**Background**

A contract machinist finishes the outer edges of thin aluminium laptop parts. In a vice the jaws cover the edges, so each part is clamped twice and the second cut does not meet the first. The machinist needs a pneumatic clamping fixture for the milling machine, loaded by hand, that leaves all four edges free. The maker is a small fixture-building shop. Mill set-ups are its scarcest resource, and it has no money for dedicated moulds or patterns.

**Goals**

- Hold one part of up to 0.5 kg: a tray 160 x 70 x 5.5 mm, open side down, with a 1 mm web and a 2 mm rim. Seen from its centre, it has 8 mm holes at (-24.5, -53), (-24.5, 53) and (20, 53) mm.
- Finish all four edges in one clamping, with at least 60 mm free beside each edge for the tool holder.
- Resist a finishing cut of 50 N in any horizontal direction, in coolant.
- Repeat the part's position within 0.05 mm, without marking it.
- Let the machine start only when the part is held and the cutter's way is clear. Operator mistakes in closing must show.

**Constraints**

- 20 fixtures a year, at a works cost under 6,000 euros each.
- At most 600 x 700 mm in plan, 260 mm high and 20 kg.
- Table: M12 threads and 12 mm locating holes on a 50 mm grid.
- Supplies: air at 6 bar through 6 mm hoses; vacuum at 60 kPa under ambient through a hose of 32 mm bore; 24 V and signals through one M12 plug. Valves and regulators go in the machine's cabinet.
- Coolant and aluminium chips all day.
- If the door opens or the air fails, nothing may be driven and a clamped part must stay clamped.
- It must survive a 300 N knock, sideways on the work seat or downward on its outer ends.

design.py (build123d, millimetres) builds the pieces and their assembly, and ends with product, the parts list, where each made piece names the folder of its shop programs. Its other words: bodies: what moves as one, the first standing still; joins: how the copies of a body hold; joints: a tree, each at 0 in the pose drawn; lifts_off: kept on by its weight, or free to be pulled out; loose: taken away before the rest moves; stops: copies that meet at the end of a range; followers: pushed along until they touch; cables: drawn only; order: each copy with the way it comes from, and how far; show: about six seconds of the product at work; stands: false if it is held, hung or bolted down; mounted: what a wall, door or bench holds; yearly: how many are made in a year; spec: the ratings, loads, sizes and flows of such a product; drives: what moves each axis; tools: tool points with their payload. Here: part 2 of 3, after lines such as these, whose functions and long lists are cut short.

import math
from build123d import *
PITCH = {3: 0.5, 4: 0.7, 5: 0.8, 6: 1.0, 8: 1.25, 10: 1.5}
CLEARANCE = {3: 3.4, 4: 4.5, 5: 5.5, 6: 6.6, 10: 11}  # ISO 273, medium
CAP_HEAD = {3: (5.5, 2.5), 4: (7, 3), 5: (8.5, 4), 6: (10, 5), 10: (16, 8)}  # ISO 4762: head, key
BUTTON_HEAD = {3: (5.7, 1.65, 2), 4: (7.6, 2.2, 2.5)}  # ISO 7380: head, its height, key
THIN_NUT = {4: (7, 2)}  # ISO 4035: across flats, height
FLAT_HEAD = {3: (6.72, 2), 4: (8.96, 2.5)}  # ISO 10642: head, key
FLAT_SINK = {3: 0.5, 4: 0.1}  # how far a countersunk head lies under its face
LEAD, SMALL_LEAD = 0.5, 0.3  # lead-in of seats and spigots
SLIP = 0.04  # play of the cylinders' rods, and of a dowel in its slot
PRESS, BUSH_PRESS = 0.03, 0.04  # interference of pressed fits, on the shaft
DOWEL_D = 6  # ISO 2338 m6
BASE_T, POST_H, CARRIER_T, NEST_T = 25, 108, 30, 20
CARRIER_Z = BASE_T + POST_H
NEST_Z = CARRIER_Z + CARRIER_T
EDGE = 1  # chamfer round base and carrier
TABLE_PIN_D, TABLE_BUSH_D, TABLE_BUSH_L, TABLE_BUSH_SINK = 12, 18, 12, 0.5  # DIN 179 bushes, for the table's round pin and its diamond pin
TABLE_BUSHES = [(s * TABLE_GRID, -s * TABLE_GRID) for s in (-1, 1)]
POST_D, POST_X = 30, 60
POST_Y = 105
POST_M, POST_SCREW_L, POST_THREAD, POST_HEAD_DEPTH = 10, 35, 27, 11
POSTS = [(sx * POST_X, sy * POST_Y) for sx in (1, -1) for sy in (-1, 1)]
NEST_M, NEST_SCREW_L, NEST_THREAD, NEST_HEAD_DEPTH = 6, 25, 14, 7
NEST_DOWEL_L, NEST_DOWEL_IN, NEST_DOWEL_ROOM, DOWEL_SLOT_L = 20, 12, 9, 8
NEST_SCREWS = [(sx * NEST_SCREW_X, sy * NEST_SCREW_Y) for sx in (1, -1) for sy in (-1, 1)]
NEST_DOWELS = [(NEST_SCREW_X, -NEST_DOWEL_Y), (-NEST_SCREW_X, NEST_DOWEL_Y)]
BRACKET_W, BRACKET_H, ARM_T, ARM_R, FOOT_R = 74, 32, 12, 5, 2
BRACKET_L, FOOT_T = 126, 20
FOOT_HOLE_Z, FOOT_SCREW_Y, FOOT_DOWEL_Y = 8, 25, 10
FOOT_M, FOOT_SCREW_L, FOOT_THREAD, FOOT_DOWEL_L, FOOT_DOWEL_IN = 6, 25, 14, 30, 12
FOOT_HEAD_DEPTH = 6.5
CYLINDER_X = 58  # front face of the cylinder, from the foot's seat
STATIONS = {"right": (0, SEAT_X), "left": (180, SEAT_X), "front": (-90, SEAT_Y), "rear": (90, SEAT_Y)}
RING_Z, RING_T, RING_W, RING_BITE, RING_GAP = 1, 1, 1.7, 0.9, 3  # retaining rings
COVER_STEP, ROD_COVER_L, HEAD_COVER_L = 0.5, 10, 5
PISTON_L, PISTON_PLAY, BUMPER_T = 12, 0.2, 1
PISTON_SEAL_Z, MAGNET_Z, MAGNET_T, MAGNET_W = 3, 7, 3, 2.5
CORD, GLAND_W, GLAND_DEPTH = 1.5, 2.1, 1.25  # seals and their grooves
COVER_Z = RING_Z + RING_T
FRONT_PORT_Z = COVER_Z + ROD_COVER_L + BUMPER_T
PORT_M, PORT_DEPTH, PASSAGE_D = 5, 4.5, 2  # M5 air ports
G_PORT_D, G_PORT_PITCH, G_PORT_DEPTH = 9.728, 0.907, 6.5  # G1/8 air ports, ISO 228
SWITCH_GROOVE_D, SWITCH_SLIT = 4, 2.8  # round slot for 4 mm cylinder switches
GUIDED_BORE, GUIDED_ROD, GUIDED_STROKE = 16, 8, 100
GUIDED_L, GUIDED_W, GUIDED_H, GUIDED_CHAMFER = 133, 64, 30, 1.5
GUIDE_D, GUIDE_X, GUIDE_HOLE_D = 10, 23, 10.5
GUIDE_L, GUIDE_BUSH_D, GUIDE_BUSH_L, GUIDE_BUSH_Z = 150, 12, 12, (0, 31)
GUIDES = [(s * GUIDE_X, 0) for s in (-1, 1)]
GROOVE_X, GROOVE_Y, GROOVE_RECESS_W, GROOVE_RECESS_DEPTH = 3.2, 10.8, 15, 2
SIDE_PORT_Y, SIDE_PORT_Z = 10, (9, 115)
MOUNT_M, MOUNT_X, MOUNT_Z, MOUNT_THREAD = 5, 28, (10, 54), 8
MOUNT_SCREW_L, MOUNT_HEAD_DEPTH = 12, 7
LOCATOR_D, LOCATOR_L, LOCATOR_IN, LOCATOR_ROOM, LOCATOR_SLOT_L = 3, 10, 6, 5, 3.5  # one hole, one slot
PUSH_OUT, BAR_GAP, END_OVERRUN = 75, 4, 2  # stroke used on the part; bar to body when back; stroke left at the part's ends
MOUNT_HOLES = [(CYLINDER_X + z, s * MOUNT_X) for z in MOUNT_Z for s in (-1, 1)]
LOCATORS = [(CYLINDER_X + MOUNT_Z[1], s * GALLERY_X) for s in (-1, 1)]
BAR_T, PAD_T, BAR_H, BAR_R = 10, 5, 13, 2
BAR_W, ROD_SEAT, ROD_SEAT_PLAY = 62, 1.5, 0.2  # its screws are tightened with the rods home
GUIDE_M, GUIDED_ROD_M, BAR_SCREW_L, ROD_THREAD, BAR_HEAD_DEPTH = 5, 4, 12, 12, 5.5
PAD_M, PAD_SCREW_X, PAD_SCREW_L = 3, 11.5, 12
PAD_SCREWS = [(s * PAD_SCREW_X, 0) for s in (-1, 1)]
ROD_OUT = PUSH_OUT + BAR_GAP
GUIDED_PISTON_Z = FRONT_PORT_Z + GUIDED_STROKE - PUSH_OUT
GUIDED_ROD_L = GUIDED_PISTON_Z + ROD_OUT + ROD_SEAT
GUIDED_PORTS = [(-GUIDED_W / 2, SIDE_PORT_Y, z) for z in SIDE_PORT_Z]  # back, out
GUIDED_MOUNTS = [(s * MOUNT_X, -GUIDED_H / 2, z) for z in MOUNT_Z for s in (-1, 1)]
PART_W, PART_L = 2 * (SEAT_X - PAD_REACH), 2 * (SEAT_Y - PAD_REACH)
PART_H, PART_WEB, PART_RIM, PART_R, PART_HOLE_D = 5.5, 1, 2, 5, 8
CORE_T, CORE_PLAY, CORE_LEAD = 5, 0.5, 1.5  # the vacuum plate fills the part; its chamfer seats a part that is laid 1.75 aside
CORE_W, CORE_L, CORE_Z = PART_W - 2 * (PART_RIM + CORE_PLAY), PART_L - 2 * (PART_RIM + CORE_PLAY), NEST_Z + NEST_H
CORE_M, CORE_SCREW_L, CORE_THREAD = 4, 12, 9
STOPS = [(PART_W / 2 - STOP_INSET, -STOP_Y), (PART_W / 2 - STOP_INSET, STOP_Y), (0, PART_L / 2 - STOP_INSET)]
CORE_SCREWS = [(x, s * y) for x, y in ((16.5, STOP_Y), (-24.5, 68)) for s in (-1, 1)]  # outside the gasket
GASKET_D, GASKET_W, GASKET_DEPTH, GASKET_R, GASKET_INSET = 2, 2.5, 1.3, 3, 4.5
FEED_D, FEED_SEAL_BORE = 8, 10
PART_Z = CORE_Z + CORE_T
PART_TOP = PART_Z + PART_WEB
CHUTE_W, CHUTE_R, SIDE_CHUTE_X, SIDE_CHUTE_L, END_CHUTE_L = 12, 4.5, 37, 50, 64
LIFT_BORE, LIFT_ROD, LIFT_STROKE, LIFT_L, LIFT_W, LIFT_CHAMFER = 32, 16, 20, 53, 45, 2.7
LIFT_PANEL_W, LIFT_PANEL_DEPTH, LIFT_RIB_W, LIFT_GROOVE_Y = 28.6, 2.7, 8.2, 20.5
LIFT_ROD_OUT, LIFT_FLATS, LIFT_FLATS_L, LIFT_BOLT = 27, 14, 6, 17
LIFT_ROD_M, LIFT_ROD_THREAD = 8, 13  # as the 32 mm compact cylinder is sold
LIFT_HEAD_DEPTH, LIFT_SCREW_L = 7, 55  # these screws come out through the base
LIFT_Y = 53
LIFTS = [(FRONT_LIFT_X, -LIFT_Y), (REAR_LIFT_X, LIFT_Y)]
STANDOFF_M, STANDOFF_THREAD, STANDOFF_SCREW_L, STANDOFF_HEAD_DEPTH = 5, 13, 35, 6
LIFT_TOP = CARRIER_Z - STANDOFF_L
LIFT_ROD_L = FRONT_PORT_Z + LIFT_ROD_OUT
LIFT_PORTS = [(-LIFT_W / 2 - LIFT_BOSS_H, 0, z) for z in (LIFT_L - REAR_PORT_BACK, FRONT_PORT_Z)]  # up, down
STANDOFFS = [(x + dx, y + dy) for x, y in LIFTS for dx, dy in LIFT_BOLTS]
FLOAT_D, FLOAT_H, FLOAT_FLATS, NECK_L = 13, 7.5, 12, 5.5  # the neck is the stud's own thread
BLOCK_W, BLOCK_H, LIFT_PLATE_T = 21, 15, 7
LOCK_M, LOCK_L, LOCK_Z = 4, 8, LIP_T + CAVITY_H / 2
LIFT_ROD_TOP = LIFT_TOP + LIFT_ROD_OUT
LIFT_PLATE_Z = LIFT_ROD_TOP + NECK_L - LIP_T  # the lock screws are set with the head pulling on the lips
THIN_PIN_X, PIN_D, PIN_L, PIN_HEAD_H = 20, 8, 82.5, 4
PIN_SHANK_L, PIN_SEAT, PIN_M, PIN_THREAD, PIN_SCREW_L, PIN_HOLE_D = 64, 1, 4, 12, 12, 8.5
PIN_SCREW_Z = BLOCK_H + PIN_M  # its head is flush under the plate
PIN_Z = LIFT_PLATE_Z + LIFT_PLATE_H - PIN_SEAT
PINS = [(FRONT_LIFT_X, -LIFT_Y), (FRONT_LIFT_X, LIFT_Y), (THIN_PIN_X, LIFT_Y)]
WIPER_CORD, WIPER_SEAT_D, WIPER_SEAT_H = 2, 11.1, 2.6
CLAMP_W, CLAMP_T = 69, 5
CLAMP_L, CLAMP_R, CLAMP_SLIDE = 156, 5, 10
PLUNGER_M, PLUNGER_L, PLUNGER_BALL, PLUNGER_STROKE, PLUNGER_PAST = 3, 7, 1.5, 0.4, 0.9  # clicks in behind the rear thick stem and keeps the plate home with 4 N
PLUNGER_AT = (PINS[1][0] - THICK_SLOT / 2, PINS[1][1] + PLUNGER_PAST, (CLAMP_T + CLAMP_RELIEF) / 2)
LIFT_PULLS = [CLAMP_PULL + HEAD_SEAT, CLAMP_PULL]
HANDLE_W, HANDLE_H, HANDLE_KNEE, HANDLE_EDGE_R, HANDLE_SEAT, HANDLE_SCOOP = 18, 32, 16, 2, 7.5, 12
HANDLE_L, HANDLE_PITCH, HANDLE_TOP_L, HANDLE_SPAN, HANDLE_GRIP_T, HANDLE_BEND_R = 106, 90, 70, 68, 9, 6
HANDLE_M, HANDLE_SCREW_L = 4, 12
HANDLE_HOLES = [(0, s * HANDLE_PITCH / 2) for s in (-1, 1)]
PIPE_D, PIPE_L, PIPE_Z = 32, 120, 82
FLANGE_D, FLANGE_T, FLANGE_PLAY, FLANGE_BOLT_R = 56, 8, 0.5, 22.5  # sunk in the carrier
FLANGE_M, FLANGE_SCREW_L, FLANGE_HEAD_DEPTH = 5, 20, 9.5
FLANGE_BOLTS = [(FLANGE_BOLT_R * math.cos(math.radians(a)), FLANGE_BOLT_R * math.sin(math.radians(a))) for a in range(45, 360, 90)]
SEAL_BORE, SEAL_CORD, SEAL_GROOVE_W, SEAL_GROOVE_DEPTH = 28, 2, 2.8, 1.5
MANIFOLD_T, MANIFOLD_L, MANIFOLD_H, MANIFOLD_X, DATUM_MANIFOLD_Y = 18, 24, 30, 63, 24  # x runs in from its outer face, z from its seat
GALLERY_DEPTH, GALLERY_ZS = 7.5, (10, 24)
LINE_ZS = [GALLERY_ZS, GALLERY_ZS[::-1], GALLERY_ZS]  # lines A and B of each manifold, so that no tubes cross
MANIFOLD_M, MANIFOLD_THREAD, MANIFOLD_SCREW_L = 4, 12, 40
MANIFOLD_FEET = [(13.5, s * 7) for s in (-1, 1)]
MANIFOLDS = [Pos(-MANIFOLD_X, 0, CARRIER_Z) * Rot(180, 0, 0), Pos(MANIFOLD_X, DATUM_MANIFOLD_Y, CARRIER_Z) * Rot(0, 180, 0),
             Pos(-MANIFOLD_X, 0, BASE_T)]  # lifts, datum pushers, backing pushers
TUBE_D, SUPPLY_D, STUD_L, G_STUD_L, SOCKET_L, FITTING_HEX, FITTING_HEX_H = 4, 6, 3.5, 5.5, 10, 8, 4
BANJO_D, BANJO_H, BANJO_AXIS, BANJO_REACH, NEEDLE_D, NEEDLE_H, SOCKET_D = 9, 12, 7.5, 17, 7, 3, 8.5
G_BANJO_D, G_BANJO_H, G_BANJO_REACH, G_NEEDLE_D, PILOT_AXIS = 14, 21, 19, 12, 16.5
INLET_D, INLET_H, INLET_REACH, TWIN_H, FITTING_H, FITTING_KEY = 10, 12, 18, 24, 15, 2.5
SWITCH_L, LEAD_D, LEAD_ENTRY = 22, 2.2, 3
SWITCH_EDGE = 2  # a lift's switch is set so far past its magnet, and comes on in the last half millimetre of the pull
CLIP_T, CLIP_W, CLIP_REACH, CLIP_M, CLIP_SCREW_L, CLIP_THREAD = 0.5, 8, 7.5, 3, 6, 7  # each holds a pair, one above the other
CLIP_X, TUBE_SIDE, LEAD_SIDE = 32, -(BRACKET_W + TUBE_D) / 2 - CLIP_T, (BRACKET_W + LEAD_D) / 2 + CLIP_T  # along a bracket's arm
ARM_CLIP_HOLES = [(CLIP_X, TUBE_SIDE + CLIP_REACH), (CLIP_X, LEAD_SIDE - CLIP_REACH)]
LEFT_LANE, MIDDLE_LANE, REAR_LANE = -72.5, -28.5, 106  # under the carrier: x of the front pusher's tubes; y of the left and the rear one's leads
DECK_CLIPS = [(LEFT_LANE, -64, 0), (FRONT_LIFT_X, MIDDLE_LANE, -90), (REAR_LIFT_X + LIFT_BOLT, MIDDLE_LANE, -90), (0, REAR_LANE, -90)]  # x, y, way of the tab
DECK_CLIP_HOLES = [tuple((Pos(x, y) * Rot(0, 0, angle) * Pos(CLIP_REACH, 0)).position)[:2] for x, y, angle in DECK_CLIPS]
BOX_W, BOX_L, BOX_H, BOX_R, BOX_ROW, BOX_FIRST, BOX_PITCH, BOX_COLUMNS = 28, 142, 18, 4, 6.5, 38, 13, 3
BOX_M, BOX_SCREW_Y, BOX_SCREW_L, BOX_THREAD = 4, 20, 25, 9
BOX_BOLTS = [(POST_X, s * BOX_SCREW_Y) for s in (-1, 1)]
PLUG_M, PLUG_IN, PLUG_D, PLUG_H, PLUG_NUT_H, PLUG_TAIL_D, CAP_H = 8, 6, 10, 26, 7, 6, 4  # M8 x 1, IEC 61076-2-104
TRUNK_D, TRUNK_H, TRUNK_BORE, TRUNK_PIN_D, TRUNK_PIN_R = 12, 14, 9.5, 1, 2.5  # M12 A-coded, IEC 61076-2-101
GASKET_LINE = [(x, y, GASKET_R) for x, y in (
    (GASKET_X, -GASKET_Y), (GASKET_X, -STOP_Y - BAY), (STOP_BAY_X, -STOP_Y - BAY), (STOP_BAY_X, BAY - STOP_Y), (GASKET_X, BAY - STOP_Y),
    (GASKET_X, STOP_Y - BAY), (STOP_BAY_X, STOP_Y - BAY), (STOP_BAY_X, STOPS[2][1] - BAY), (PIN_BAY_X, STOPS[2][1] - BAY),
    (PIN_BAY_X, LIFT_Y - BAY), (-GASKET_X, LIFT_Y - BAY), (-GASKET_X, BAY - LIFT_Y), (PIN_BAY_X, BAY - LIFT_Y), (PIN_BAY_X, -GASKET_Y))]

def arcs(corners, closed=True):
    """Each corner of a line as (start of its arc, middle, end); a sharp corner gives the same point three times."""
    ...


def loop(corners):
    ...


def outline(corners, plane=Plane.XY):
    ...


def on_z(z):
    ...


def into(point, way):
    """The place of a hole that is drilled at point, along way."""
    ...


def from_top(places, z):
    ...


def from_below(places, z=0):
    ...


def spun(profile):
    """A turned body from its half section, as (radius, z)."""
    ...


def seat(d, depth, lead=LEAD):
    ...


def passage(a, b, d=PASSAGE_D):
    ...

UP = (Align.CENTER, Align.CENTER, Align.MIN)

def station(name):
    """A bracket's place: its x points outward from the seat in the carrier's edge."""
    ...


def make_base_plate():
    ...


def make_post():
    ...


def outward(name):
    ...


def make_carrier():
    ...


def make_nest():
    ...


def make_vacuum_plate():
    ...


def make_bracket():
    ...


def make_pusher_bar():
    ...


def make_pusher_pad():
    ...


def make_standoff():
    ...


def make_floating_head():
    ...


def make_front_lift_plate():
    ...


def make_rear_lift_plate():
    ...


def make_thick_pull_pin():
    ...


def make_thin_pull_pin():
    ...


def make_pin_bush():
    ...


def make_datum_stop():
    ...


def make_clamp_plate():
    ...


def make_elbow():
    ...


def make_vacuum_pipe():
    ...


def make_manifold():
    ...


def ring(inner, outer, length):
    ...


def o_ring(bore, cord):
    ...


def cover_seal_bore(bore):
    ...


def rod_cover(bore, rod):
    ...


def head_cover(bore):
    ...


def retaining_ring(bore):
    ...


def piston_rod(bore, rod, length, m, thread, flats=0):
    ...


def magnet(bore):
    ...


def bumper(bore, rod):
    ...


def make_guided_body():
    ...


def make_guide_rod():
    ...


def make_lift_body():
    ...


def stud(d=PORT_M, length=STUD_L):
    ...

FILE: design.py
def hexagon(across, height, z=0):
    with BuildSketch(on_z(z)) as sketch:
        RegularPolygon(across / 2, 6, major_radius=False)
    return Solid.extrude(sketch.sketch.face(), (0, 0, height))


def banjo(body_d, height, axes, reach, socket_d, tube_d, port=(PORT_M, STUD_L)):
    """A swivelling body with a push-in socket toward +x at each of axes; the first leads to the stud."""
    with BuildPart() as fitting:
        stud(*port)
        Cylinder(body_d / 2, height, align=UP)
        with Locations([Plane.YZ * Pos(0, axis) for axis in axes]):
            Cylinder(socket_d / 2, reach, align=UP)
        with Locations([into((reach, 0, axis), (-1, 0, 0)) for axis in axes]):
            seat(tube_d, SOCKET_L)
        passage((0, 0, -port[1]), (0, 0, axes[0]), PASSAGE_D + 0.5)
        for axis in axes:
            passage((reach, 0, axis), (0, 0, axis))
    return fitting.part


def throttle(body, height, across):
    """A banjo under a hexagon, with the slot of its needle."""
    with BuildPart() as valve:
        add(body)
        add(hexagon(across, NEEDLE_H, height))
        with Locations((0, 0, height + NEEDLE_H)):
            Box(across / 2, 0.8, 2, mode=Mode.SUBTRACT)
    return valve.part


def make_flow_control():
    return throttle(banjo(BANJO_D, BANJO_H, [BANJO_AXIS], BANJO_REACH, SOCKET_D, TUBE_D), BANJO_H, NEEDLE_D)


def make_lift_flow_control():
    return throttle(banjo(G_BANJO_D, G_BANJO_H, [BANJO_AXIS], G_BANJO_REACH, SOCKET_D, TUBE_D, (G_PORT_D, G_STUD_L)), G_BANJO_H, G_NEEDLE_D)


def make_pilot_check_valve():
    """Its poppet and pilot piston stay undrawn"""
    return throttle(banjo(G_BANJO_D, G_BANJO_H, [BANJO_AXIS, PILOT_AXIS], G_BANJO_REACH, SOCKET_D, TUBE_D, (G_PORT_D, G_STUD_L)), G_BANJO_H, G_NEEDLE_D)


def make_air_inlet():
    return throttle(banjo(INLET_D + 0.5, INLET_H, [INLET_H / 2], INLET_REACH, INLET_D, SUPPLY_D), INLET_H, NEEDLE_D)


def make_tube_fitting():
    """A key turns it through its socket."""
    with BuildPart() as fitting:
        stud()
        Cylinder(FITTING_HEX / 2, FITTING_H, align=UP)
        with from_top([(0, 0)], FITTING_H):
            seat(TUBE_D, SOCKET_L)
        add(hexagon(FITTING_KEY, STUD_L + FITTING_H, -STUD_L), mode=Mode.SUBTRACT)
    return fitting.part


def make_twin_fitting():
    sockets = [(s * SOCKET_D / 2, 0) for s in (-1, 1)]
    with BuildPart() as fitting:
        stud()
        add(hexagon(FITTING_HEX, FITTING_HEX_H))
        Cylinder(FITTING_HEX / 2 - 0.5, TWIN_H / 2, align=UP)
        with BuildSketch(on_z(2 * FITTING_HEX_H)):
            SlotCenterToCenter(SOCKET_D, SOCKET_D)
        extrude(amount=TWIN_H - 2 * FITTING_HEX_H)
        with from_top(sockets, TWIN_H):
            seat(TUBE_D, SOCKET_L)
        fork = TWIN_H - SOCKET_L - 1
        passage((0, 0, -STUD_L), (0, 0, fork), PASSAGE_D + 0.5)
        with Locations((0, 0, fork)):
            Box(SOCKET_D + PASSAGE_D, PASSAGE_D, 3, mode=Mode.SUBTRACT)
    return fitting.part


def clip(d):
    """A strap round a pair of diameter d that runs along y, over z = 0; its tab points to +x."""
    with BuildPart() as strap:
        with BuildSketch(Plane.XZ):
            with Locations((0, d)):
                SlotCenterToCenter(d, d + 2 * CLIP_T, rotation=90)
            Rectangle(CLIP_REACH + CLIP_W / 2, CLIP_T, align=(Align.MIN, Align.MAX))
            with Locations((0, d)):
                SlotCenterToCenter(d, d, rotation=90, mode=Mode.SUBTRACT)
        extrude(amount=CLIP_W / 2, both=True)
        with Locations((CLIP_REACH, 0)):
            Hole(CLEARANCE[CLIP_M] / 2)
    return strap.part


def make_switch():
    """Its lead leaves at z = 0; its own grub screw jacks it against the lips of the slot."""
    with BuildPart() as switch:
        Cylinder(SWITCH_GROOVE_D / 2, SWITCH_L, align=UP)
        with from_below([(0, 0)]):
            seat(LEAD_D, LEAD_ENTRY, 0)
    return switch.part


def box_port(row, column):
    """Rows 0 and 1; columns -3 to -1 toward the front, 1 to 3 toward the rear."""
    return POST_X + (2 * row - 1) * BOX_ROW, math.copysign(BOX_FIRST + (abs(column) - 1) * BOX_PITCH, column)


BOX_PORTS = [(row, s * (k + 1)) for s in (-1, 1) for k in range(BOX_COLUMNS) for row in (0, 1)]
SPARE_PORTS = [(0, -2), (0, 2)]
BOX_SOCKETS = [(x - POST_X, y) for x, y in (box_port(*p) for p in BOX_PORTS)]


def make_signal_box():
    with BuildPart() as box:
        with BuildSketch():
            RectangleRounded(BOX_W, BOX_L, BOX_R)
        extrude(amount=BOX_H)
        Cylinder(TRUNK_D / 2, BOX_H + TRUNK_H, align=UP)
        with from_top([(0, 0)], BOX_H + TRUNK_H):
            seat(TRUNK_BORE, SOCKET_L)
        with Locations((0, 0, BOX_H + TRUNK_H - SOCKET_L)):
            with PolarLocations(TRUNK_PIN_R, 4, 45):
                Cylinder(TRUNK_PIN_D / 2, PLUG_IN, align=UP)
            with Locations((TRUNK_BORE / 2, 0)):
                Cylinder(TRUNK_PIN_D * 0.75, PLUG_IN, align=UP)  # the key
        with from_top(BOX_SOCKETS, BOX_H):
            seat(PLUG_M, PLUG_IN + 1, 0)
        with Locations([(0, y) for _, y in BOX_BOLTS]):
            Hole(CLEARANCE[BOX_M] / 2)
    return box.part


def make_plug():
    with BuildPart() as plug:
        add(spun([(0, -PLUG_IN), (PLUG_M / 2, -PLUG_IN), (PLUG_M / 2, 0), (PLUG_D / 2, 0), (PLUG_D / 2, PLUG_NUT_H), (PLUG_M / 2, PLUG_NUT_H),
                  (PLUG_M / 2, PLUG_H - PLUG_NUT_H), (PLUG_TAIL_D / 2, PLUG_H), (0, PLUG_H)]))
        with from_top([(0, 0)], PLUG_H):
            seat(LEAD_D, LEAD_ENTRY, 0)
    return plug.part


def make_socket_cap():
    with BuildPart() as cap:
        add(spun([(0, -PLUG_IN), (PLUG_M / 2, -PLUG_IN), (PLUG_M / 2, 0), (PLUG_D / 2, 0), (PLUG_D / 2, CAP_H), (0, CAP_H)]))
    return cap.part


# ---- Other bought parts
def make_handle():
    foot, top, span, under = HANDLE_L / 2, HANDLE_TOP_L / 2, HANDLE_SPAN / 2, HANDLE_H - HANDLE_GRIP_T
    half = [(span - HANDLE_GRIP_T, under, HANDLE_BEND_R), (span, under - HANDLE_GRIP_T, HANDLE_BEND_R), (span, 0, 0),
            (foot, 0, 0), (foot, HANDLE_KNEE, HANDLE_BEND_R), (top, HANDLE_H, HANDLE_BEND_R)]
    with BuildPart() as handle:
        extrude(outline([*half, *[(-y, z, r) for y, z, r in half[::-1]]], Plane.YZ), HANDLE_W / 2, both=True)
        fillet([e for e in handle.edges() if abs(e.center().X) > HANDLE_W / 4 and e.center().Z > 0.1], HANDLE_EDGE_R)
        with BuildSketch(on_z(HANDLE_SEAT)):
            with Locations([(0, y + math.copysign(HANDLE_SCOOP / 2, y)) for _, y in HANDLE_HOLES]):
                SlotCenterToCenter(HANDLE_SCOOP, HANDLE_SCOOP, rotation=90)
        extrude(amount=HANDLE_H, mode=Mode.SUBTRACT)
        with Locations(HANDLE_HOLES):
            Hole(CLEARANCE[HANDLE_M] / 2)
    return handle.part


def make_ball_plunger():
    """Its ball stands out of z = 0; the spring behind it stays undrawn"""
    with BuildPart() as body:
        with Locations((0, 0, -PLUNGER_L)):
            Cylinder(PLUNGER_M / 2, PLUNGER_L, align=UP)
        seat(PLUNGER_BALL + SLIP, PLUNGER_BALL + PLUNGER_STROKE, 0)
        add(hexagon(PLUNGER_M / 2, PLUNGER_M / 2, -PLUNGER_L), mode=Mode.SUBTRACT)
    return body.part


def make_plunger_ball():
    with BuildPart() as ball:
        Sphere(PLUNGER_BALL / 2)
    return ball.part


def make_table_bush():
    bore, r = TABLE_PIN_D / 2, (TABLE_BUSH_D + PRESS) / 2
    with BuildPart() as bush:
        add(spun([(bore + EDGE, 0), (r, 0), (r, TABLE_BUSH_L - LEAD), (r - LEAD, TABLE_BUSH_L), (bore, TABLE_BUSH_L), (bore, EDGE)]))
    return bush.part


def make_laptop_part():
    """A shallow tray, open side down; z = 0 is the face that lies on the vacuum plate."""
    with BuildPart() as tray:
        with BuildSketch(on_z(PART_WEB)):
            RectangleRounded(PART_W, PART_L, PART_R)
        extrude(amount=-PART_H)
        with BuildSketch():
            RectangleRounded(PART_W - 2 * PART_RIM, PART_L - 2 * PART_RIM, PART_R - PART_RIM)
        extrude(amount=-PART_H, mode=Mode.SUBTRACT)
        with Locations(PINS):
            Hole(PART_HOLE_D / 2)
    return tray.part


def make_part_gasket():
    path = loop(GASKET_LINE)
    with BuildPart() as cord:
        with BuildSketch(Plane(path @ 0, z_dir=path % 0)):
            Circle(GASKET_D / 2)
        sweep(path=path)
    return cord.part


def screw(m, length, head, key, socket):
    """head: its half section, from the shank up; key and socket: the hexagon's size and depth."""
    tip, top = min(0.12 * m, 0.6), head[-1][1]
    with BuildPart() as part:
        add(spun([(0, -length), (m / 2 - tip, -length), (m / 2, tip - length), *head, (0, top)]))
        add(hexagon(key, -socket, top), mode=Mode.SUBTRACT)
    return part.part


def cap_screw(m, length):
    d, key = CAP_HEAD[m]
    return screw(m, length, [(m / 2, 0), (d / 2, 0), (d / 2, 0.9 * m), (d / 2 - 0.1 * m, m)], key, 0.55 * m)


def button_screw(m, length):
    d, h, key = BUTTON_HEAD[m]
    return screw(m, length, [(m / 2, 0), (d / 2, 0), (d / 2, 0.15 * h), (0.45 * d, 0.4 * h), (0.35 * d, 0.75 * h), (0.24 * d, h)], key, 0.6 * h)


def flat_screw(m, length):
    d, key = FLAT_HEAD[m]
    return screw(m, length, [(m / 2, (m - d) / 2), (d / 2, 0)], key, 0.44 * m)


def set_screw(m, length):
    return screw(m, length, [(m / 2, 0)], m / 2, 0.75 * m)


def thin_nut(m):
    with BuildPart() as nut:
        add(hexagon(*THIN_NUT[m]))
        Hole(m / 2)
    return nut.part


def dowel(d, length):
    with BuildPart() as pin:
        Cylinder(d / 2, length, align=UP)
        chamfer(pin.edges().filter_by(GeomType.CIRCLE), d / 10)
    return pin.part


# ---- Places
FLIP = Rot(180, 0, 0)
BRACKETS = [station(name) for name in STATIONS]
GUIDEDS = [b * Location(Plane((CYLINDER_X, 0, BRACKET_H + GUIDED_H / 2), x_dir=(0, 1, 0), z_dir=(1, 0, 0))) for b in BRACKETS]
LIFTERS = [Pos(x, y, LIFT_TOP) * FLIP for x, y in LIFTS]
CLAMP = Pos(0, -CLAMP_SLIDE, PART_TOP)
PLUNGER = CLAMP * into(PLUNGER_AT, (-1, 0, 0))
# Each flow control's x is its socket: down, and slanting toward the nest, on a pusher; outward, and up, on a lift.
TUBE_SLANT = math.radians(25)
PUSHER_CONTROLS = [g * Location(Plane(p, x_dir=way, z_dir=(-1, 0, 0))) for g in GUIDEDS
                   for p, way in zip(GUIDED_PORTS, ((0, -1, 0), (0, -math.sin(TUBE_SLANT), -math.cos(TUBE_SLANT))))]
LIFT_CONTROLS = [c * Location(Plane(LIFT_PORTS[0], x_dir=(0, s, 0), z_dir=(-1, 0, 0))) for c, s in zip(LIFTERS, (1, -1))]
LIFT_CHECKS = [c * Location(Plane(LIFT_PORTS[1], x_dir=(0, 0, -1), z_dir=(-1, 0, 0))) for c in LIFTERS]
INLETS = [Location(Plane((m * Pos(0, 0, z)).position, x_dir=(0, -1, 0), z_dir=(m.position.X, 0, 0))) for m, zs in zip(MANIFOLDS, LINE_ZS) for z in zs]
MAGNET_MID = MAGNET_Z + MAGNET_T / 2
PUSHER_SWITCHES = [g * Pos(s * GROOVE_X, -GROOVE_Y, GUIDED_PISTON_Z + back + MAGNET_MID) * turn * Pos(0, 0, -SWITCH_L / 2)
                   for g in GUIDEDS for s, back, turn in ((1, 0, FLIP), (-1, PUSH_OUT, Location()))]  # advanced, clear; both leads leave past the bracket's tip
LIFT_SWITCHES = [c * Pos(LIFT_GROOVE_Y, 0, FRONT_PORT_Z + pull + MAGNET_MID + SWITCH_EDGE + SWITCH_L / 2) * FLIP for c, pull in zip(LIFTERS, LIFT_PULLS)]  # clamped
ARM_CLIPS = [[b * Pos(CLIP_X, side, BRACKET_H - ARM_T) * Rot(0, 0, angle) for b in BRACKETS] for side, angle in ((TUBE_SIDE, 90), (LEAD_SIDE, -90))]
HUNG_CLIPS = [Pos(x, y, CARRIER_Z - CLIP_T) * Rot(0, 0, angle) * FLIP for x, y, angle in DECK_CLIPS]


def outlet(manifold, line, end):
    """The place of a fitting: line 0 is A and 1 is B; end -1 is the front and 1 the rear."""
    middle = (MANIFOLDS[manifold] * Pos(GALLERY_DEPTH, 0, LINE_ZS[manifold][line])).position
    return Location(Plane(middle + (0, end * MANIFOLD_L / 2, 0), x_dir=(1, 0, 0), z_dir=(0, end, 0)))


TWINS = [outlet(0, 0, end) for end in (-1, 1)]
FITTINGS = [outlet(manifold, line, end) for manifold in range(3) for line in (0, 1) for end in (-1, 1) if manifold or line]


def each(places, *offsets):
    return [place * (o if isinstance(o, Location) else Pos(0, 0, o)) for place in places for o in offsets]


def over(places, z, turn=Location()):
    return [Pos(*p[:2], z) * turn for p in places]


# ---- Tubes and leads
# They run along the brackets' arms, down the open gaps beside the feet, and on under the carrier; none passes a closed hole.
# The flow controls sit in the guided cylinders' two side ports
TUBE_BEND, LEAD_BEND = 3 * TUBE_D, 7
TUBE_GAP_X, LEAD_GAP_X = 2.6, 5.5  # where the inner one of a pair goes down, from the foot's seat
TUBE_DIP = 6  # a tube bends so far under its lane, to clear the carrier's edge
POST_PASS_Y = POST_Y - POST_D / 2 - 5  # pairs and loops turn here, between post and lift
FEEDS = {"right": (1, -1), "left": (2, 1), "front": (2, -1), "rear": (1, 1)}  # each pusher's manifold, and which end of it
PLUG_TOP = BASE_T + BOX_H + PLUG_H


def at(place, *point):
    return (place * Pos(*point)).position


def cable(d, finish, radius, corners):
    points = [Vector(c) for c in corners]
    points = [points[0], *[b for a, b, c in zip(points, points[1:], points[2:]) if (b - a).get_angle(c - b) > 0.1], points[-1]]
    ways = [(b - a).normalized() for a, b in zip(points, points[1:])]
    bends = arcs([(*p, radius) for p in points], closed=False)
    through = [(points[0], ways[0])]
    for (start, middle, end), before, after in zip(bends[1:-1], ways, ways[1:]):
        through += [(start, before), (middle, (before + after).normalized()), (end, after)] if before.get_angle(after) > 45 else [(start, before), (end, after)]
    through.append((points[-1], ways[-1]))
    return {"d": d, "finish": finish, "through": [["frame", [round(v, 2) for v in p], [round(v, 3) for v in way]] for p, way in through]}


def tube(line, corners):
    return cable(TUBE_D, "black plastic" if line else "#2f6fd0 plastic", TUBE_BEND, corners)


def hung(d, k):
    """The height of the upper (0) and the lower (1) of a pair under the carrier."""
    return CARRIER_Z - CLIP_T - (k + 0.5) * d


def pusher_tube(name, line):
    """From a flow control to the manifold. Line A is the lower tube on the arm and the outer one in the gap."""
    number, (manifold, end), outer = list(STATIONS).index(name), FEEDS[name], 1 - line
    bracket, control, fitting = BRACKETS[number], PUSHER_CONTROLS[2 * number + outer], outlet(manifold, line, end)
    drop = GUIDED_H / 2 + SIDE_PORT_Y + ARM_T - (line + 0.5) * TUBE_D
    knee = at(control, drop if line else drop / math.sin(TUBE_SLANT), 0, BANJO_AXIS)
    gap = at(bracket, TUBE_GAP_X + outer * TUBE_D, TUBE_SIDE, BRACKET_H - ARM_T + (line + 0.5) * TUBE_D)
    bend = at(fitting, 0, 0, FITTING_H + TUBE_BEND + (outer * TUBE_D + 0.5 if manifold == 2 else 0))
    z = hung(TUBE_D, outer)
    way = {"right": [(gap.X, gap.Y, bend.Z)],
           "left": [(gap.X, gap.Y, z - outer * TUBE_DIP)],
           "front": [(gap.X, gap.Y, z - TUBE_DIP), (gap.X, -POST_PASS_Y - 7, z - TUBE_DIP), (LEFT_LANE, 5 - POST_PASS_Y, z), (LEFT_LANE, bend.Y, z)],
           "rear": [(gap.X, gap.Y, z - TUBE_DIP), (gap.X, POST_PASS_Y + 7, z - TUBE_DIP)]}[name]
    return tube(line, [at(control, BANJO_REACH - SOCKET_L, 0, BANJO_AXIS), knee, gap, *way, bend, at(fitting, 0, 0, FITTING_H - SOCKET_L)])


def lift_tubes(k):
    """Line A raises the lift and, by its second tube, opens the check valve; line B pulls it down."""
    end, socket = 2 * k - 1, G_BANJO_REACH - SOCKET_L
    up, pilot = (at(TWINS[k], s * end * SOCKET_D / 2, 0, TWIN_H - SOCKET_L) for s in (-1, 1))
    fitting, y = outlet(0, 1, end), end * LIFT_Y
    port, check = at(LIFT_CONTROLS[k], socket, 0, BANJO_AXIS), at(LIFT_CHECKS[k], socket, 0, BANJO_AXIS)
    return [tube(0, [up, (up.X, y + end * TUBE_BEND / 2, up.Z), (port.X, end * POST_PASS_Y, LIFT_TOP + TUBE_BEND), (port.X, end * POST_PASS_Y, port.Z), port]),
            tube(0, [pilot, (pilot.X, y, pilot.Z), at(LIFT_CHECKS[k], G_BANJO_REACH + TUBE_D, 0, PILOT_AXIS), at(LIFT_CHECKS[k], socket, 0, PILOT_AXIS)]),
            tube(1, [at(fitting, 0, 0, FITTING_H - SOCKET_L), at(fitting, 0, 0, FITTING_H + TUBE_BEND / 2), (check.X, y, fitting.position.Z), check])]


def lead(corners, port):
    x, y = box_port(*port)
    return cable(LEAD_D, "dark grey rubber", LEAD_BEND, [*corners, (x, y, PLUG_TOP + 2 * LEAD_BEND), (x, y, PLUG_TOP - LEAD_ENTRY)])


def pusher_lead(name, clear):
    """Out of its groove past the bracket's tip, back along the arm, and under the carrier to its plug. The advanced switch's lead is the lower one."""
    number, outer = list(STATIONS).index(name), 1 - clear
    bracket, across, groove_z = BRACKETS[number], (-GROOVE_X if clear else GROOVE_X), BRACKET_H + GUIDED_H / 2 - GROOVE_Y
    turn, arm_z = BRACKET_L + (1 + outer) * LEAD_BEND + 1, BRACKET_H - ARM_T + (clear + 0.5) * LEAD_D
    gap, z = at(bracket, LEAD_GAP_X + outer * LEAD_D, LEAD_SIDE, arm_z), hung(LEAD_D, outer)
    arm = [at(PUSHER_SWITCHES[2 * number + clear], 0, 0, LEAD_ENTRY), at(bracket, turn + (3 * LEAD_BEND if clear else -LEAD_BEND), across, groove_z),
           at(bracket, turn, across, arm_z), at(bracket, turn, LEAD_SIDE, arm_z), gap, (gap.X, gap.Y, z)]
    row_x, inboard = box_port(outer, 1)[0], END_CHUTE_L / 2 + LEAD_D + 1
    way, port = {"right": ([], (outer, 1)),
                 "left": ([(-POST_X, MIDDLE_LANE, z), (POST_X - BOX_ROW - outer * LEAD_D, MIDDLE_LANE, z)], (clear, -1)),
                 "front": ([(gap.X, -POST_PASS_Y, z), (row_x, -BOX_L / 2 + outer * LEAD_D, z)], (outer, -3)),
                 "rear": ([(gap.X, REAR_LANE, z), (inboard, REAR_LANE, z), (inboard, POST_PASS_Y, z), (POST_X - BOX_W / 2 + clear * 2 * LEAD_D, LIFT_Y + LEAD_BEND, z),
                           (POST_X - BOX_W / 2 + clear * 2 * LEAD_D, LIFT_Y + LEAD_BEND, PLUG_TOP + 5 * LEAD_BEND)], (clear, 3))}[name]
    return lead([*arm, *way], port)


def lift_lead(k):
    """Down its groove, along the base, and up over the signal box."""
    start, port = at(LIFT_SWITCHES[k], 0, 0, LEAD_ENTRY), (1, 2 * (2 * k - 1))
    x, y, z = POST_X - (BOX_W + LEAD_D) / 2 - 0.1, box_port(*port)[1], BASE_T + LEAD_D / 2 + 0.1
    return lead([start, (start.X, start.Y, z), (x, y, z), (x, y, PLUG_TOP + 2 * LEAD_BEND)], port)


if __name__ == "__main__":
    post, bracket, bar, pad, standoff = make_post(), make_bracket(), make_pusher_bar(), make_pusher_pad(), make_standoff()
    floating_head, thick_pin, pin_bush, datum_stop = make_floating_head(), make_thick_pull_pin(), make_pin_bush(), make_datum_stop()
    guided_body, guide_rod, lift_body, manifold = make_guided_body(), make_guide_rod(), make_lift_body(), make_manifold()
    flow_control, lift_flow_control, check_valve = make_flow_control(), make_lift_flow_control(), make_pilot_check_valve()
    air_inlet, twin_fitting, tube_fitting, table_bush = make_air_inlet(), make_twin_fitting(), make_tube_fitting(), make_table_bush()
    switch, plug, socket_cap = make_switch(), make_plug(), make_socket_cap()
    guided_head = GUIDED_L - COVER_Z - HEAD_COVER_L
    lift_head = LIFT_L - COVER_Z - HEAD_COVER_L
    bar_z, cover_seal_z, rod_seal_z = -ROD_OUT - BAR_T, COVER_Z + ROD_COVER_L - HEAD_COVER_L / 2, COVER_Z + HEAD_COVER_L / 2

    pistons, lift_pistons = each(GUIDEDS, GUIDED_PISTON_Z), each(LIFTERS, FRONT_PORT_Z)
    lift_plates = over(LIFTS, LIFT_PLATE_Z)

    def copies(piece, places):
        return [place * piece for place in places]

    assembly = Compound(children=[
        Pos(0, 0, 0) * make_base_plate(),  # Base plate-1
        *copies(table_bush, over(TABLE_BUSHES, TABLE_BUSH_SINK)),  # Table bush
        *copies(post, over(POSTS, BASE_T)),  # Post
        Pos(0, 0, CARRIER_Z) * make_carrier(),  # Carrier-1
        Pos(0, 0, NEST_Z) * make_nest(),  # Nest-1
        *copies(cap_screw(POST_M, POST_SCREW_L), over(POSTS, POST_HEAD_DEPTH, FLIP) + over(POSTS, NEST_Z - POST_HEAD_DEPTH)),  # Post screw
        *copies(cap_screw(NEST_M, NEST_SCREW_L), over(NEST_SCREWS, NEST_Z + NEST_T - NEST_HEAD_DEPTH)),  # Nest screw
        *copies(dowel(DOWEL_D, NEST_DOWEL_L), over(NEST_DOWELS, NEST_Z - NEST_DOWEL_IN)),  # Nest dowel
        *copies(datum_stop, over(STOPS, CORE_Z)),  # Datum stop
        Pos(0, 0, CORE_Z) * make_vacuum_plate(),  # Vacuum plate-1
        *copies(flat_screw(CORE_M, CORE_SCREW_L), over(CORE_SCREWS, PART_Z - FLAT_SINK[CORE_M])),  # Vacuum plate screw
        Pos(0, 0, CORE_Z - SEAL_GROOVE_DEPTH / 2) * o_ring(FEED_SEAL_BORE, SEAL_CORD),  # Feed seal-1
        Pos(0, 0, PART_Z - GASKET_DEPTH + GASKET_D / 2) * make_part_gasket(),  # Part gasket-1
        Pos(0, 0, PIPE_Z) * make_elbow(),  # Elbow-1
        Pos(0, 0, PIPE_Z) * make_vacuum_pipe(),  # Vacuum pipe-1
        *copies(cap_screw(FLANGE_M, FLANGE_SCREW_L), over(FLANGE_BOLTS, NEST_Z - FLANGE_HEAD_DEPTH)),  # Flange screw
        *copies(o_ring(SEAL_BORE, SEAL_CORD), [Pos(0, 0, CARRIER_Z + FLANGE_T + SEAL_GROOVE_DEPTH / 2), Pos(0, 0, NEST_Z - SEAL_GROOVE_DEPTH / 2)]),  # Vacuum seal
        *copies(bracket, BRACKETS),  # Bracket
        *copies(cap_screw(FOOT_M, FOOT_SCREW_L), each(BRACKETS, *[into((FOOT_T - FOOT_HEAD_DEPTH, s * FOOT_SCREW_Y, FOOT_HOLE_Z), (-1, 0, 0)) for s in (-1, 1)])),  # Foot screw
        *copies(dowel(DOWEL_D, FOOT_DOWEL_L), each(BRACKETS, *[into((-FOOT_DOWEL_IN, s * FOOT_DOWEL_Y, FOOT_HOLE_Z), (-1, 0, 0)) for s in (-1, 1)])),  # Foot dowel
        *copies(dowel(LOCATOR_D, LOCATOR_L), each(BRACKETS, *over(LOCATORS, BRACKET_H - LOCATOR_IN))),  # Cylinder dowel
        *copies(cap_screw(MOUNT_M, MOUNT_SCREW_L), each(BRACKETS, *over(MOUNT_HOLES, BRACKET_H - ARM_T + MOUNT_HEAD_DEPTH, FLIP))),  # Cylinder screw
        *copies(guided_body, GUIDEDS),  # Guided body
        *copies(rod_cover(GUIDED_BORE, GUIDED_ROD), each(GUIDEDS, COVER_Z)),  # Guided rod cover
        *copies(head_cover(GUIDED_BORE), each(GUIDEDS, guided_head)),  # Guided head cover
        *copies(retaining_ring(GUIDED_BORE), each(GUIDEDS, RING_Z, GUIDED_L - COVER_Z)),  # Guided retaining ring
        *copies(o_ring(cover_seal_bore(GUIDED_BORE), CORD), each(GUIDEDS, cover_seal_z, guided_head + HEAD_COVER_L / 2)),  # Guided cover seal
        *copies(o_ring(GUIDED_ROD + 2 * (GLAND_DEPTH - CORD), CORD), each(GUIDEDS, rod_seal_z)),  # Guided rod seal
        *copies(ring(GUIDE_D, GUIDE_BUSH_D, GUIDE_BUSH_L), each(GUIDEDS, *[Pos(*p, z) for p in GUIDES for z in GUIDE_BUSH_Z])),  # Guide bush
        *copies(piston_rod(GUIDED_BORE, GUIDED_ROD, GUIDED_ROD_L, GUIDED_ROD_M, ROD_THREAD), pistons),  # Guided piston
        *copies(o_ring(GUIDED_BORE - 2 * GLAND_DEPTH, CORD), each(pistons, PISTON_SEAL_Z)),  # Guided piston seal
        *copies(magnet(GUIDED_BORE), each(pistons, MAGNET_Z)),  # Guided magnet
        *copies(bumper(GUIDED_BORE, GUIDED_ROD), each(pistons, -BUMPER_T, PISTON_L)),  # Guided bumper
        *copies(guide_rod, each(GUIDEDS, *over(GUIDES, -ROD_OUT - ROD_SEAT))),  # Guide rod
        *copies(bar, each(GUIDEDS, bar_z)),  # Pusher bar
        *copies(cap_screw(GUIDE_M, BAR_SCREW_L), each(GUIDEDS, *over(GUIDES, bar_z + BAR_HEAD_DEPTH, FLIP))),  # Guide rod screw
        *copies(cap_screw(GUIDED_ROD_M, BAR_SCREW_L), each(GUIDEDS, Pos(0, 0, bar_z + BAR_HEAD_DEPTH) * FLIP)),  # Piston rod screw
        *copies(pad, each(GUIDEDS, bar_z - PAD_T)),  # Pusher pad
        *copies(flat_screw(PAD_M, PAD_SCREW_L), each(GUIDEDS, *over(PAD_SCREWS, bar_z - PAD_T + FLAT_SINK[PAD_M], FLIP))),  # Pad screw
        *copies(standoff, over(STANDOFFS, LIFT_TOP)),  # Stand-off
        *copies(cap_screw(STANDOFF_M, STANDOFF_SCREW_L), over(STANDOFFS, NEST_Z - STANDOFF_HEAD_DEPTH)),  # Stand-off screw
        *copies(cap_screw(STANDOFF_M, LIFT_SCREW_L), over(STANDOFFS, LIFT_TOP - LIFT_L + LIFT_HEAD_DEPTH, FLIP)),  # Lift screw
        *copies(lift_body, LIFTERS),  # Lift body
        *copies(rod_cover(LIFT_BORE, LIFT_ROD), each(LIFTERS, COVER_Z)),  # Lift rod cover
        *copies(head_cover(LIFT_BORE), each(LIFTERS, lift_head)),  # Lift head cover
        *copies(retaining_ring(LIFT_BORE), each(LIFTERS, RING_Z, LIFT_L - COVER_Z)),  # Lift retaining ring
        *copies(o_ring(cover_seal_bore(LIFT_BORE), CORD), each(LIFTERS, cover_seal_z, lift_head + HEAD_COVER_L / 2)),  # Lift cover seal
        *copies(o_ring(LIFT_ROD + 2 * (GLAND_DEPTH - CORD), CORD), each(LIFTERS, rod_seal_z)),  # Lift rod seal
        *copies(piston_rod(LIFT_BORE, LIFT_ROD, LIFT_ROD_L, LIFT_ROD_M, LIFT_ROD_THREAD, LIFT_FLATS), lift_pistons),  # Lift piston
        *copies(o_ring(LIFT_BORE - 2 * GLAND_DEPTH, CORD), each(lift_pistons, PISTON_SEAL_Z)),  # Lift piston seal
        *copies(magnet(LIFT_BORE), each(lift_pistons, MAGNET_Z)),  # Lift magnet
        *copies(bumper(LIFT_BORE, LIFT_ROD), each(lift_pistons, -BUMPER_T, PISTON_L)),  # Lift bumper
        *copies(floating_head, over(LIFTS, LIFT_ROD_TOP)),  # Floating head
        lift_plates[0] * make_front_lift_plate(),  # Front lift plate-1
        lift_plates[1] * make_rear_lift_plate(),  # Rear lift plate-1
        *copies(set_screw(LOCK_M, LOCK_L), each(lift_plates, *[into((s * (FLOAT_FLATS / 2 + LOCK_L), 0, LOCK_Z), (-s, 0, 0)) for s in (-1, 1)])),  # Lock screw
        *copies(thin_nut(LOCK_M), each(lift_plates, *[into((s * BLOCK_W / 2, 0, LOCK_Z), (-s, 0, 0)) for s in (-1, 1)])),  # Lock nut
        *copies(thick_pin, over(PINS[:2], PIN_Z)),  # Thick pull pin
        Pos(*PINS[2], PIN_Z) * make_thin_pull_pin(),  # Thin pull pin-1
        *copies(cap_screw(PIN_M, PIN_SCREW_L), over(PINS, LIFT_PLATE_Z + PIN_SCREW_Z, FLIP)),  # Pin screw
        *copies(pin_bush, over(PINS, NEST_Z)),  # Pin bush
        *copies(o_ring(PIN_D, WIPER_CORD), over(PINS, NEST_Z - WIPER_SEAT_H + WIPER_CORD / 2)),  # Pin seal
        Pos(0, 0, PART_Z) * make_laptop_part(),  # Laptop part-1
        CLAMP * make_clamp_plate(),  # Clamp plate-1
        PLUNGER * make_ball_plunger(),  # Ball plunger-1
        PLUNGER * Pos(0, 0, PLUNGER_STROKE - PLUNGER_BALL / 2) * make_plunger_ball(),  # Plunger ball-1
        CLAMP * Pos(0, 0, CLAMP_T) * make_handle(),  # Handle-1
        *copies(button_screw(HANDLE_M, HANDLE_SCREW_L), each([CLAMP], *over(HANDLE_HOLES, CLAMP_T + HANDLE_SEAT))),  # Handle screw
        *copies(manifold, MANIFOLDS),  # Manifold
        *copies(cap_screw(MANIFOLD_M, MANIFOLD_SCREW_L), each(MANIFOLDS, *over(MANIFOLD_FEET, MANIFOLD_H))),  # Manifold screw
        *copies(air_inlet, INLETS),  # Air inlet
        *copies(twin_fitting, TWINS),  # Twin fitting
        *copies(tube_fitting, FITTINGS),  # Tube fitting
        *copies(flow_control, PUSHER_CONTROLS),  # Flow control
        *copies(lift_flow_control, LIFT_CONTROLS),  # Lift flow control
        *copies(check_valve, LIFT_CHECKS),  # Pilot check valve
        *copies(clip(TUBE_D), ARM_CLIPS[0] + HUNG_CLIPS[:1]),  # Tube clip
        *copies(clip(LEAD_D), ARM_CLIPS[1] + HUNG_CLIPS[1:]),  # Lead clip
        *copies(button_screw(CLIP_M, CLIP_SCREW_L), each(BRACKETS, *over(ARM_CLIP_HOLES, BRACKET_H - ARM_T - CLIP_T, FLIP)) + over(DECK_CLIP_HOLES, CARRIER_Z - CLIP_T, FLIP)),  # Clip screw
        *copies(switch, PUSHER_SWITCHES + LIFT_SWITCHES),  # Cylinder switch
        Pos(POST_X, 0, BASE_T) * make_signal_box(),  # Signal box-1
        *copies(cap_screw(BOX_M, BOX_SCREW_L), over(BOX_BOLTS, BASE_T + BOX_H)),  # Box screw
        *copies(plug, over([box_port(*p) for p in BOX_PORTS if p not in SPARE_PORTS], BASE_T + BOX_H)),  # Plug
        *copies(socket_cap, over([box_port(*p) for p in SPARE_PORTS], BASE_T + BOX_H)),  # Socket cap
    ])


# ---- The product
def some(piece, count, group=0):
    """The names of one group of a piece's copies."""
    return [f"{piece}-{group * count + k + 1}" for k in range(count)]


def parts(counts, group):
    return [name for piece, count in counts.items() for name in some(piece, count, group)]


def put(names, way=None, travel=0):
    return {"put": names, "from": list(way), "travel": travel} if way else {"put": names}


def made(folder, material, finish):
    return {"folder": folder, "material": material, "finish": finish}


def bought(name, material, finish, **more):
    return {"bought": name, "material": material, "finish": finish, **more}


def thread(d, mouth, way, length, male=False, pitch=None):
    return {"male": male, "d": d, "pitch": pitch or PITCH[d], "from": list(mouth), "to": list(Vector(mouth) + Vector(way) * length)}


def cap(m, length):
    return {"bought": f"ISO4762 M{m}x{length}", "finish": PLATED}


ABOVE, BELOW, LEFT, RIGHT, FRONT, REAR = (0, 0, 1), (0, 0, -1), (-1, 0, 0), (1, 0, 0), (0, -1, 0), (0, 1, 0)
ALUMINIUM, STEEL, NITRILE = "aluminium 6061-T6", "steel C45", "rubber NBR"
YELLOW, MINT = "#ffff52 paint", "#dff8f1 paint"
PLATED = "zinc steel"  # screws and nuts stand in coolant
GUIDED = "guided air cylinder, 16 bore x 100 stroke, double acting, magnetic, M5 side ports, without end plate"
LIFT = "compact air cylinder, 32 bore x 20 stroke, double acting, magnetic, G1/8 ports, M8 rod thread"
DETENT = "ball plunger M3 x 7, stainless, strong spring 5 to 7 N, with locking patch"
STUD = [thread(PORT_M, (0, 0, 0), BELOW, STUD_L, male=True)]
G_STUD = [thread(G_PORT_D, (0, 0, 0), BELOW, G_STUD_L, male=True, pitch=G_PORT_PITCH)]
PLUG_THREAD = [thread(PLUG_M, (0, 0, 0), BELOW, PLUG_IN, male=True, pitch=1)]
GUIDED_FIXED = {"Guided body": 1, "Guided rod cover": 1, "Guided head cover": 1, "Guided retaining ring": 2, "Guided cover seal": 2,
                "Guided rod seal": 1, "Guide bush": 4}
GUIDED_MOVING = {"Guided piston": 1, "Guided piston seal": 1, "Guided magnet": 1, "Guided bumper": 2, "Guide rod": 2}
PUSHER = {"Pusher bar": 1, "Guide rod screw": 2, "Piston rod screw": 1, "Pusher pad": 1, "Pad screw": 2}
LIFT_FIXED = {"Lift body": 1, "Lift rod cover": 1, "Lift head cover": 1, "Lift retaining ring": 2, "Lift cover seal": 2, "Lift rod seal": 1}
LIFT_MOVING = {"Lift piston": 1, "Lift piston seal": 1, "Lift magnet": 1, "Lift bumper": 2}
LIFT_NAMES = ["front lift", "rear lift"]
LIFT_PLATES = ["Front lift plate-1", "Rear lift plate-1"]
LIFT_PINS = [["Thick pull pin-1"], ["Thick pull pin-2", "Thin pull pin-1"]]
PIN_SCREWS = [["Pin screw-1"], ["Pin screw-2", "Pin screw-3"]]
CLIP_WAYS = [[(0, 10, 0), (130, 0, 0)], [(90, 0, 0)], [(0, 50, 0)]]  # each lead clip's way out from under the carrier
PUSHERS = [f"{name} pusher" for name in STATIONS]
DATUM_PUSHERS, BACKING_PUSHERS = ([f"{name} pusher" for name in STATIONS if FEEDS[name][0] == manifold] for manifold in (1, 2))
OVERRUNS = [GUIDED_STROKE - PUSH_OUT, GUIDED_STROKE - PUSH_OUT, END_OVERRUN + CORE_PLAY, END_OVERRUN]
SUPPLY, BACKING_SUPPLY, VACUUM = 6, 2.5, 0.6  # bar
REAR_LAG = 0.3  # s, by which the rear pusher lands after the right one
KNOCK = 300  # N, on the nest or on the tip of a cylinder
PUSH_FORCE, BACKING_FORCE = (round(bar / 10 * math.pi / 4 * GUIDED_BORE ** 2) for bar in (SUPPLY, BACKING_SUPPLY))
LIFT_FORCE, PULL_FORCE = (round(SUPPLY / 10 * math.pi / 4 * (LIFT_BORE ** 2 - rod ** 2)) for rod in (0, LIFT_ROD))


def flow(bar, start, end, bore):
    return {"of": "air", "bar": bar, "in": list(start), "out": list(end), "bore": bore}


def manifold_flow(bar, manifold, line):
    """From an inlet to the fitting at the rear end."""
    return flow(bar, at(INLETS[2 * manifold + line], INLET_REACH - SOCKET_L / 2, 0, INLET_H / 2), at(outlet(manifold, line, 1), 0, 0, FITTING_H - SOCKET_L / 2), 1.5)


def manifold_steps(k, side):
    """A manifold gets its fittings on the bench, and is then screwed to the plate on that side of which it lies."""
    ends = [["Twin fitting-1", "Tube fitting-1"], ["Twin fitting-2", "Tube fitting-2"]] if k == 0 else [[f"Tube fitting-{4 * k + n}" for n in pair] for pair in ((-1, 1), (0, 2))]
    return [{"group": f"manifold {k + 1}", "steps": [
                put([f"Manifold-{k + 1}"]), put(ends[0], FRONT, 10), put(ends[1], REAR, 10), put(some("Air inlet", 2, k), RIGHT if k == 1 else LEFT, 10)]},
            put([f"@manifold {k + 1}"], side, 20),
            put(some("Manifold screw", 2, k), side, 50)]


def pusher_steps(k, name):
    out, n = outward(name), k + 1
    return [{"group": f"{name} cylinder", "steps": [
                put(parts(GUIDED_FIXED, k) + parts(GUIDED_MOVING, k)),
                put(some("Cylinder switch", 2, k), out, 110),
                put(some("Flow control", 2, k), out.cross(Vector(ABOVE)), 10),
                put([f"Pusher bar-{n}"], -out, 10),
                put(some("Guide rod screw", 2, k) + [f"Piston rod screw-{n}"], -out, 25),
                put([f"Pusher pad-{n}"], -out, 10),
                put(some("Pad screw", 2, k), -out, 20)]},
            {"group": f"{name} station", "steps": [
                put([f"Bracket-{n}"]),
                put(some("Cylinder dowel", 2, k), ABOVE, 15),
                put([f"@{name} cylinder"], ABOVE, 25),
                put(some("Cylinder screw", 4, k), BELOW, 25),
                put([f"Tube clip-{n}", f"Lead clip-{n}"], BELOW, 15),
                put(some("Clip screw", 2, k), BELOW, 15)]},
            put([f"@{name} station"], out, 65),
            put(some("Foot screw", 2, k), out, 45)]


def lift_groups(k):
    return [{"group": f"{LIFT_NAMES[k]} pins", "steps": [put([LIFT_PLATES[k]]), put(LIFT_PINS[k], ABOVE, 10), put(PIN_SCREWS[k], BELOW, 40)]},
            {"group": f"{LIFT_NAMES[k]} cylinder", "steps": [
                put(parts(LIFT_FIXED, k) + parts(LIFT_MOVING, k)),
                put([f"Floating head-{k + 1}"], ABOVE, 15),
                put([f"Lift flow control-{k + 1}", f"Pilot check valve-{k + 1}"], LEFT, 10),
                put([f"Cylinder switch-{2 * len(STATIONS) + k + 1}"], BELOW, 45)]}]


def lift_steps(k):
    return [put([f"@{LIFT_NAMES[k]} pins"], BELOW, 110), put([f"@{LIFT_NAMES[k]} cylinder"], (FRONT, REAR)[k], 90),
            put(some("Lift screw", 4, k), BELOW, 65),
            *[put([f"{piece}-{2 * k + n}"], side, 15) for piece in ("Lock screw", "Lock nut") for n, side in ((1, LEFT), (2, RIGHT))]]


def moves(joints, value, seconds):
    return {"move": {joint: value for joint in joints}, "seconds": seconds}


product = {
    "name": "Pneumatic side-push milling fixture",
    "yearly": 20,
    "pieces": {
        "Base plate": made("base_plate", ALUMINIUM, "#f3ecfb anodised"),
        "Post": made("post", STEEL, "#cfc384 zinc"),
        "Carrier": made("carrier", ALUMINIUM, "#fff6f8 anodised"),
        "Nest": made("nest", ALUMINIUM, "#ffffe0 anodised"),
        "Vacuum plate": made("vacuum_plate", "stainless steel 303", "stainless steel"),
        "Bracket": made("bracket", ALUMINIUM, "#f8fbff anodised"),
        "Pusher bar": made("pusher_bar", ALUMINIUM, "#ffd8cb anodised"),
        "Pusher pad": made("pusher_pad", "acetal (POM)", "#bff7ff plastic"),
        "Stand-off": made("standoff", ALUMINIUM, "#82b855 anodised"),
        "Floating head": made("floating_head", STEEL, "#b4dcff zinc"),
        "Front lift plate": made("front_lift_plate", STEEL, "#f4f4f4 nickel"),
        "Rear lift plate": made("rear_lift_plate", STEEL, "#f4f4f4 nickel"),
        "Thick pull pin": made("thick_pull_pin", "alloy steel 42CrMo4", "#ff4a46 nickel"),
        "Thin pull pin": made("thin_pull_pin", "alloy steel 42CrMo4", "#ff4a46 nickel"),
        "Pin bush": made("pin_bush", "phosphor bronze", "bronze"),
        "Datum stop": made("datum_stop", "stainless steel 420", "stainless steel"),
        "Clamp plate": made("clamp_plate", "aluminium 7075-T6", "#ff9cd2 anodised"),
        "Elbow": made("elbow", "stainless steel 304", "stainless steel"),
        "Vacuum pipe": made("vacuum_pipe", "stainless steel 304", "stainless steel"),
        "Manifold": made("manifold", ALUMINIUM, "aluminium"),
        "Guided body": bought(GUIDED, "aluminium 6063-T6", YELLOW, threads=[
            *[thread(MOUNT_M, p, (0, 1, 0), MOUNT_THREAD) for p in GUIDED_MOUNTS],
            *[thread(PORT_M, p, (1, 0, 0), PORT_DEPTH) for p in GUIDED_PORTS]]),
        "Guided rod cover": bought(GUIDED, ALUMINIUM, YELLOW),
        "Guided head cover": bought(GUIDED, ALUMINIUM, YELLOW),
        "Guided retaining ring": bought(GUIDED, "spring steel", YELLOW),
        "Guided cover seal": bought(GUIDED, NITRILE, "black rubber"),
        "Guided rod seal": bought(GUIDED, NITRILE, "black rubber"),
        "Guide bush": bought(GUIDED, "sintered bronze", "bronze"),
        "Guided piston": bought(GUIDED, "stainless steel 304", YELLOW, threads=[thread(GUIDED_ROD_M, (0, 0, -GUIDED_ROD_L), ABOVE, ROD_THREAD)]),
        "Guided piston seal": bought(GUIDED, NITRILE, "black rubber"),
        "Guided magnet": bought(GUIDED, "ferrite", "dark grey plastic", grams=1.5),
        "Guided bumper": bought(GUIDED, NITRILE, "black rubber"),
        "Guide rod": bought(GUIDED, "hardened shaft steel", YELLOW, threads=[thread(GUIDE_M, (0, 0, 0), ABOVE, ROD_THREAD)]),
        "Lift body": bought(LIFT, "aluminium 6063-T6", MINT, threads=[thread(G_PORT_D, p, (1, 0, 0), G_PORT_DEPTH, pitch=G_PORT_PITCH) for p in LIFT_PORTS]),
        "Lift rod cover": bought(LIFT, ALUMINIUM, MINT),
        "Lift head cover": bought(LIFT, ALUMINIUM, MINT),
        "Lift retaining ring": bought(LIFT, "spring steel", "blackened steel"),
        "Lift cover seal": bought(LIFT, NITRILE, "black rubber"),
        "Lift rod seal": bought(LIFT, NITRILE, "black rubber"),
        "Lift piston": bought(LIFT, STEEL, MINT, grams=80, threads=[thread(LIFT_ROD_M, (0, 0, -LIFT_ROD_L), ABOVE, LIFT_ROD_THREAD)]),
        "Lift piston seal": bought(LIFT, NITRILE, "black rubber"),
        "Lift magnet": bought(LIFT, "ferrite", "dark grey plastic", grams=3.5),
        "Lift bumper": bought(LIFT, NITRILE, "black rubber"),
        "Flow control": bought("meter-out flow control, banjo M5 for 4 mm tube", "brass C360", "nickel", grams=7, threads=STUD),
        "Lift flow control": bought("meter-out flow control, banjo G1/8 for 4 mm tube", "brass C360", "nickel", grams=18, threads=G_STUD),
        "Pilot check valve": bought("pilot-operated check valve with meter-out needle and hand release, banjo G1/8 for 4 mm tube", "brass C360", "nickel", grams=25, threads=G_STUD),
        "Tube fitting": bought("push-in connector with inner hexagon, M5 for 4 mm tube", "brass C360", "nickel", grams=3, threads=STUD),
        "Twin fitting": bought("push-in branch Y, M5 to two 4 mm tubes", "PBT-GF30", "light grey plastic", grams=6, threads=STUD),
        "Air inlet": bought("meter-in flow control, banjo M5 for 6 mm tube", "brass C360", "nickel", grams=8, threads=STUD),
        "Tube clip": bought("P-clip for two 4 mm tubes", "stainless steel 304", "stainless steel"),
        "Lead clip": bought("P-clip for two 2.2 mm leads", "stainless steel 304", "stainless steel"),
        "Cylinder switch": bought("magnetic cylinder switch for 4 mm round slot, with clamp screw, PNP 24 V 10 mA, IP67", "PA6", "black plastic", grams=2),
        "Signal box": bought("IO-Link input hub 24 V 2 A, 12 x M8, M12 trunk plug, IP67", "PBT-GF30", "dark grey plastic", grams=150,
                             threads=[thread(PLUG_M, (*p, BOX_H), BELOW, PLUG_IN + 1, pitch=1) for p in BOX_SOCKETS]),
        "Plug": bought("M8 plug, 3 poles, keyed, 60 V 3 A, IP67", "TPU", "black plastic", grams=5, threads=PLUG_THREAD),
        "Socket cap": bought("M8 sealing cap", "PA6", "black plastic", grams=1, threads=PLUG_THREAD),
        "Handle": bought("nylon bridge handle, 90 mm centres", "PA6-GF30", "#4fd24b plastic"),
        "Ball plunger": bought(DETENT, "stainless steel 303", "stainless steel", threads=[thread(PLUNGER_M, (0, 0, 0), BELOW, PLUNGER_L, male=True)]),
        "Plunger ball": bought(DETENT, "stainless steel 420", "stainless steel"),
        "Table bush": bought(f"hardened and ground bush DIN 179 A {TABLE_PIN_D} x {TABLE_BUSH_L}", "case-hardening steel 16MnCr5", "blackened steel"),
        "Laptop part": bought("laptop part, blank 160 x 70", ALUMINIUM, "#62c8ff paint", prop=True),
        "Part gasket": bought("closed-cell foam cord 2 mm", "foam", "black rubber"),
        "Vacuum seal": bought(f"ORING {SEAL_BORE}x{SEAL_CORD}", NITRILE, "black rubber"),
        "Feed seal": bought(f"ORING {FEED_SEAL_BORE}x{SEAL_CORD}", NITRILE, "black rubber"),
        "Pin seal": bought(f"ORING {PIN_D}x{WIPER_CORD}", NITRILE, "black rubber"),
        "Post screw": cap(POST_M, POST_SCREW_L),
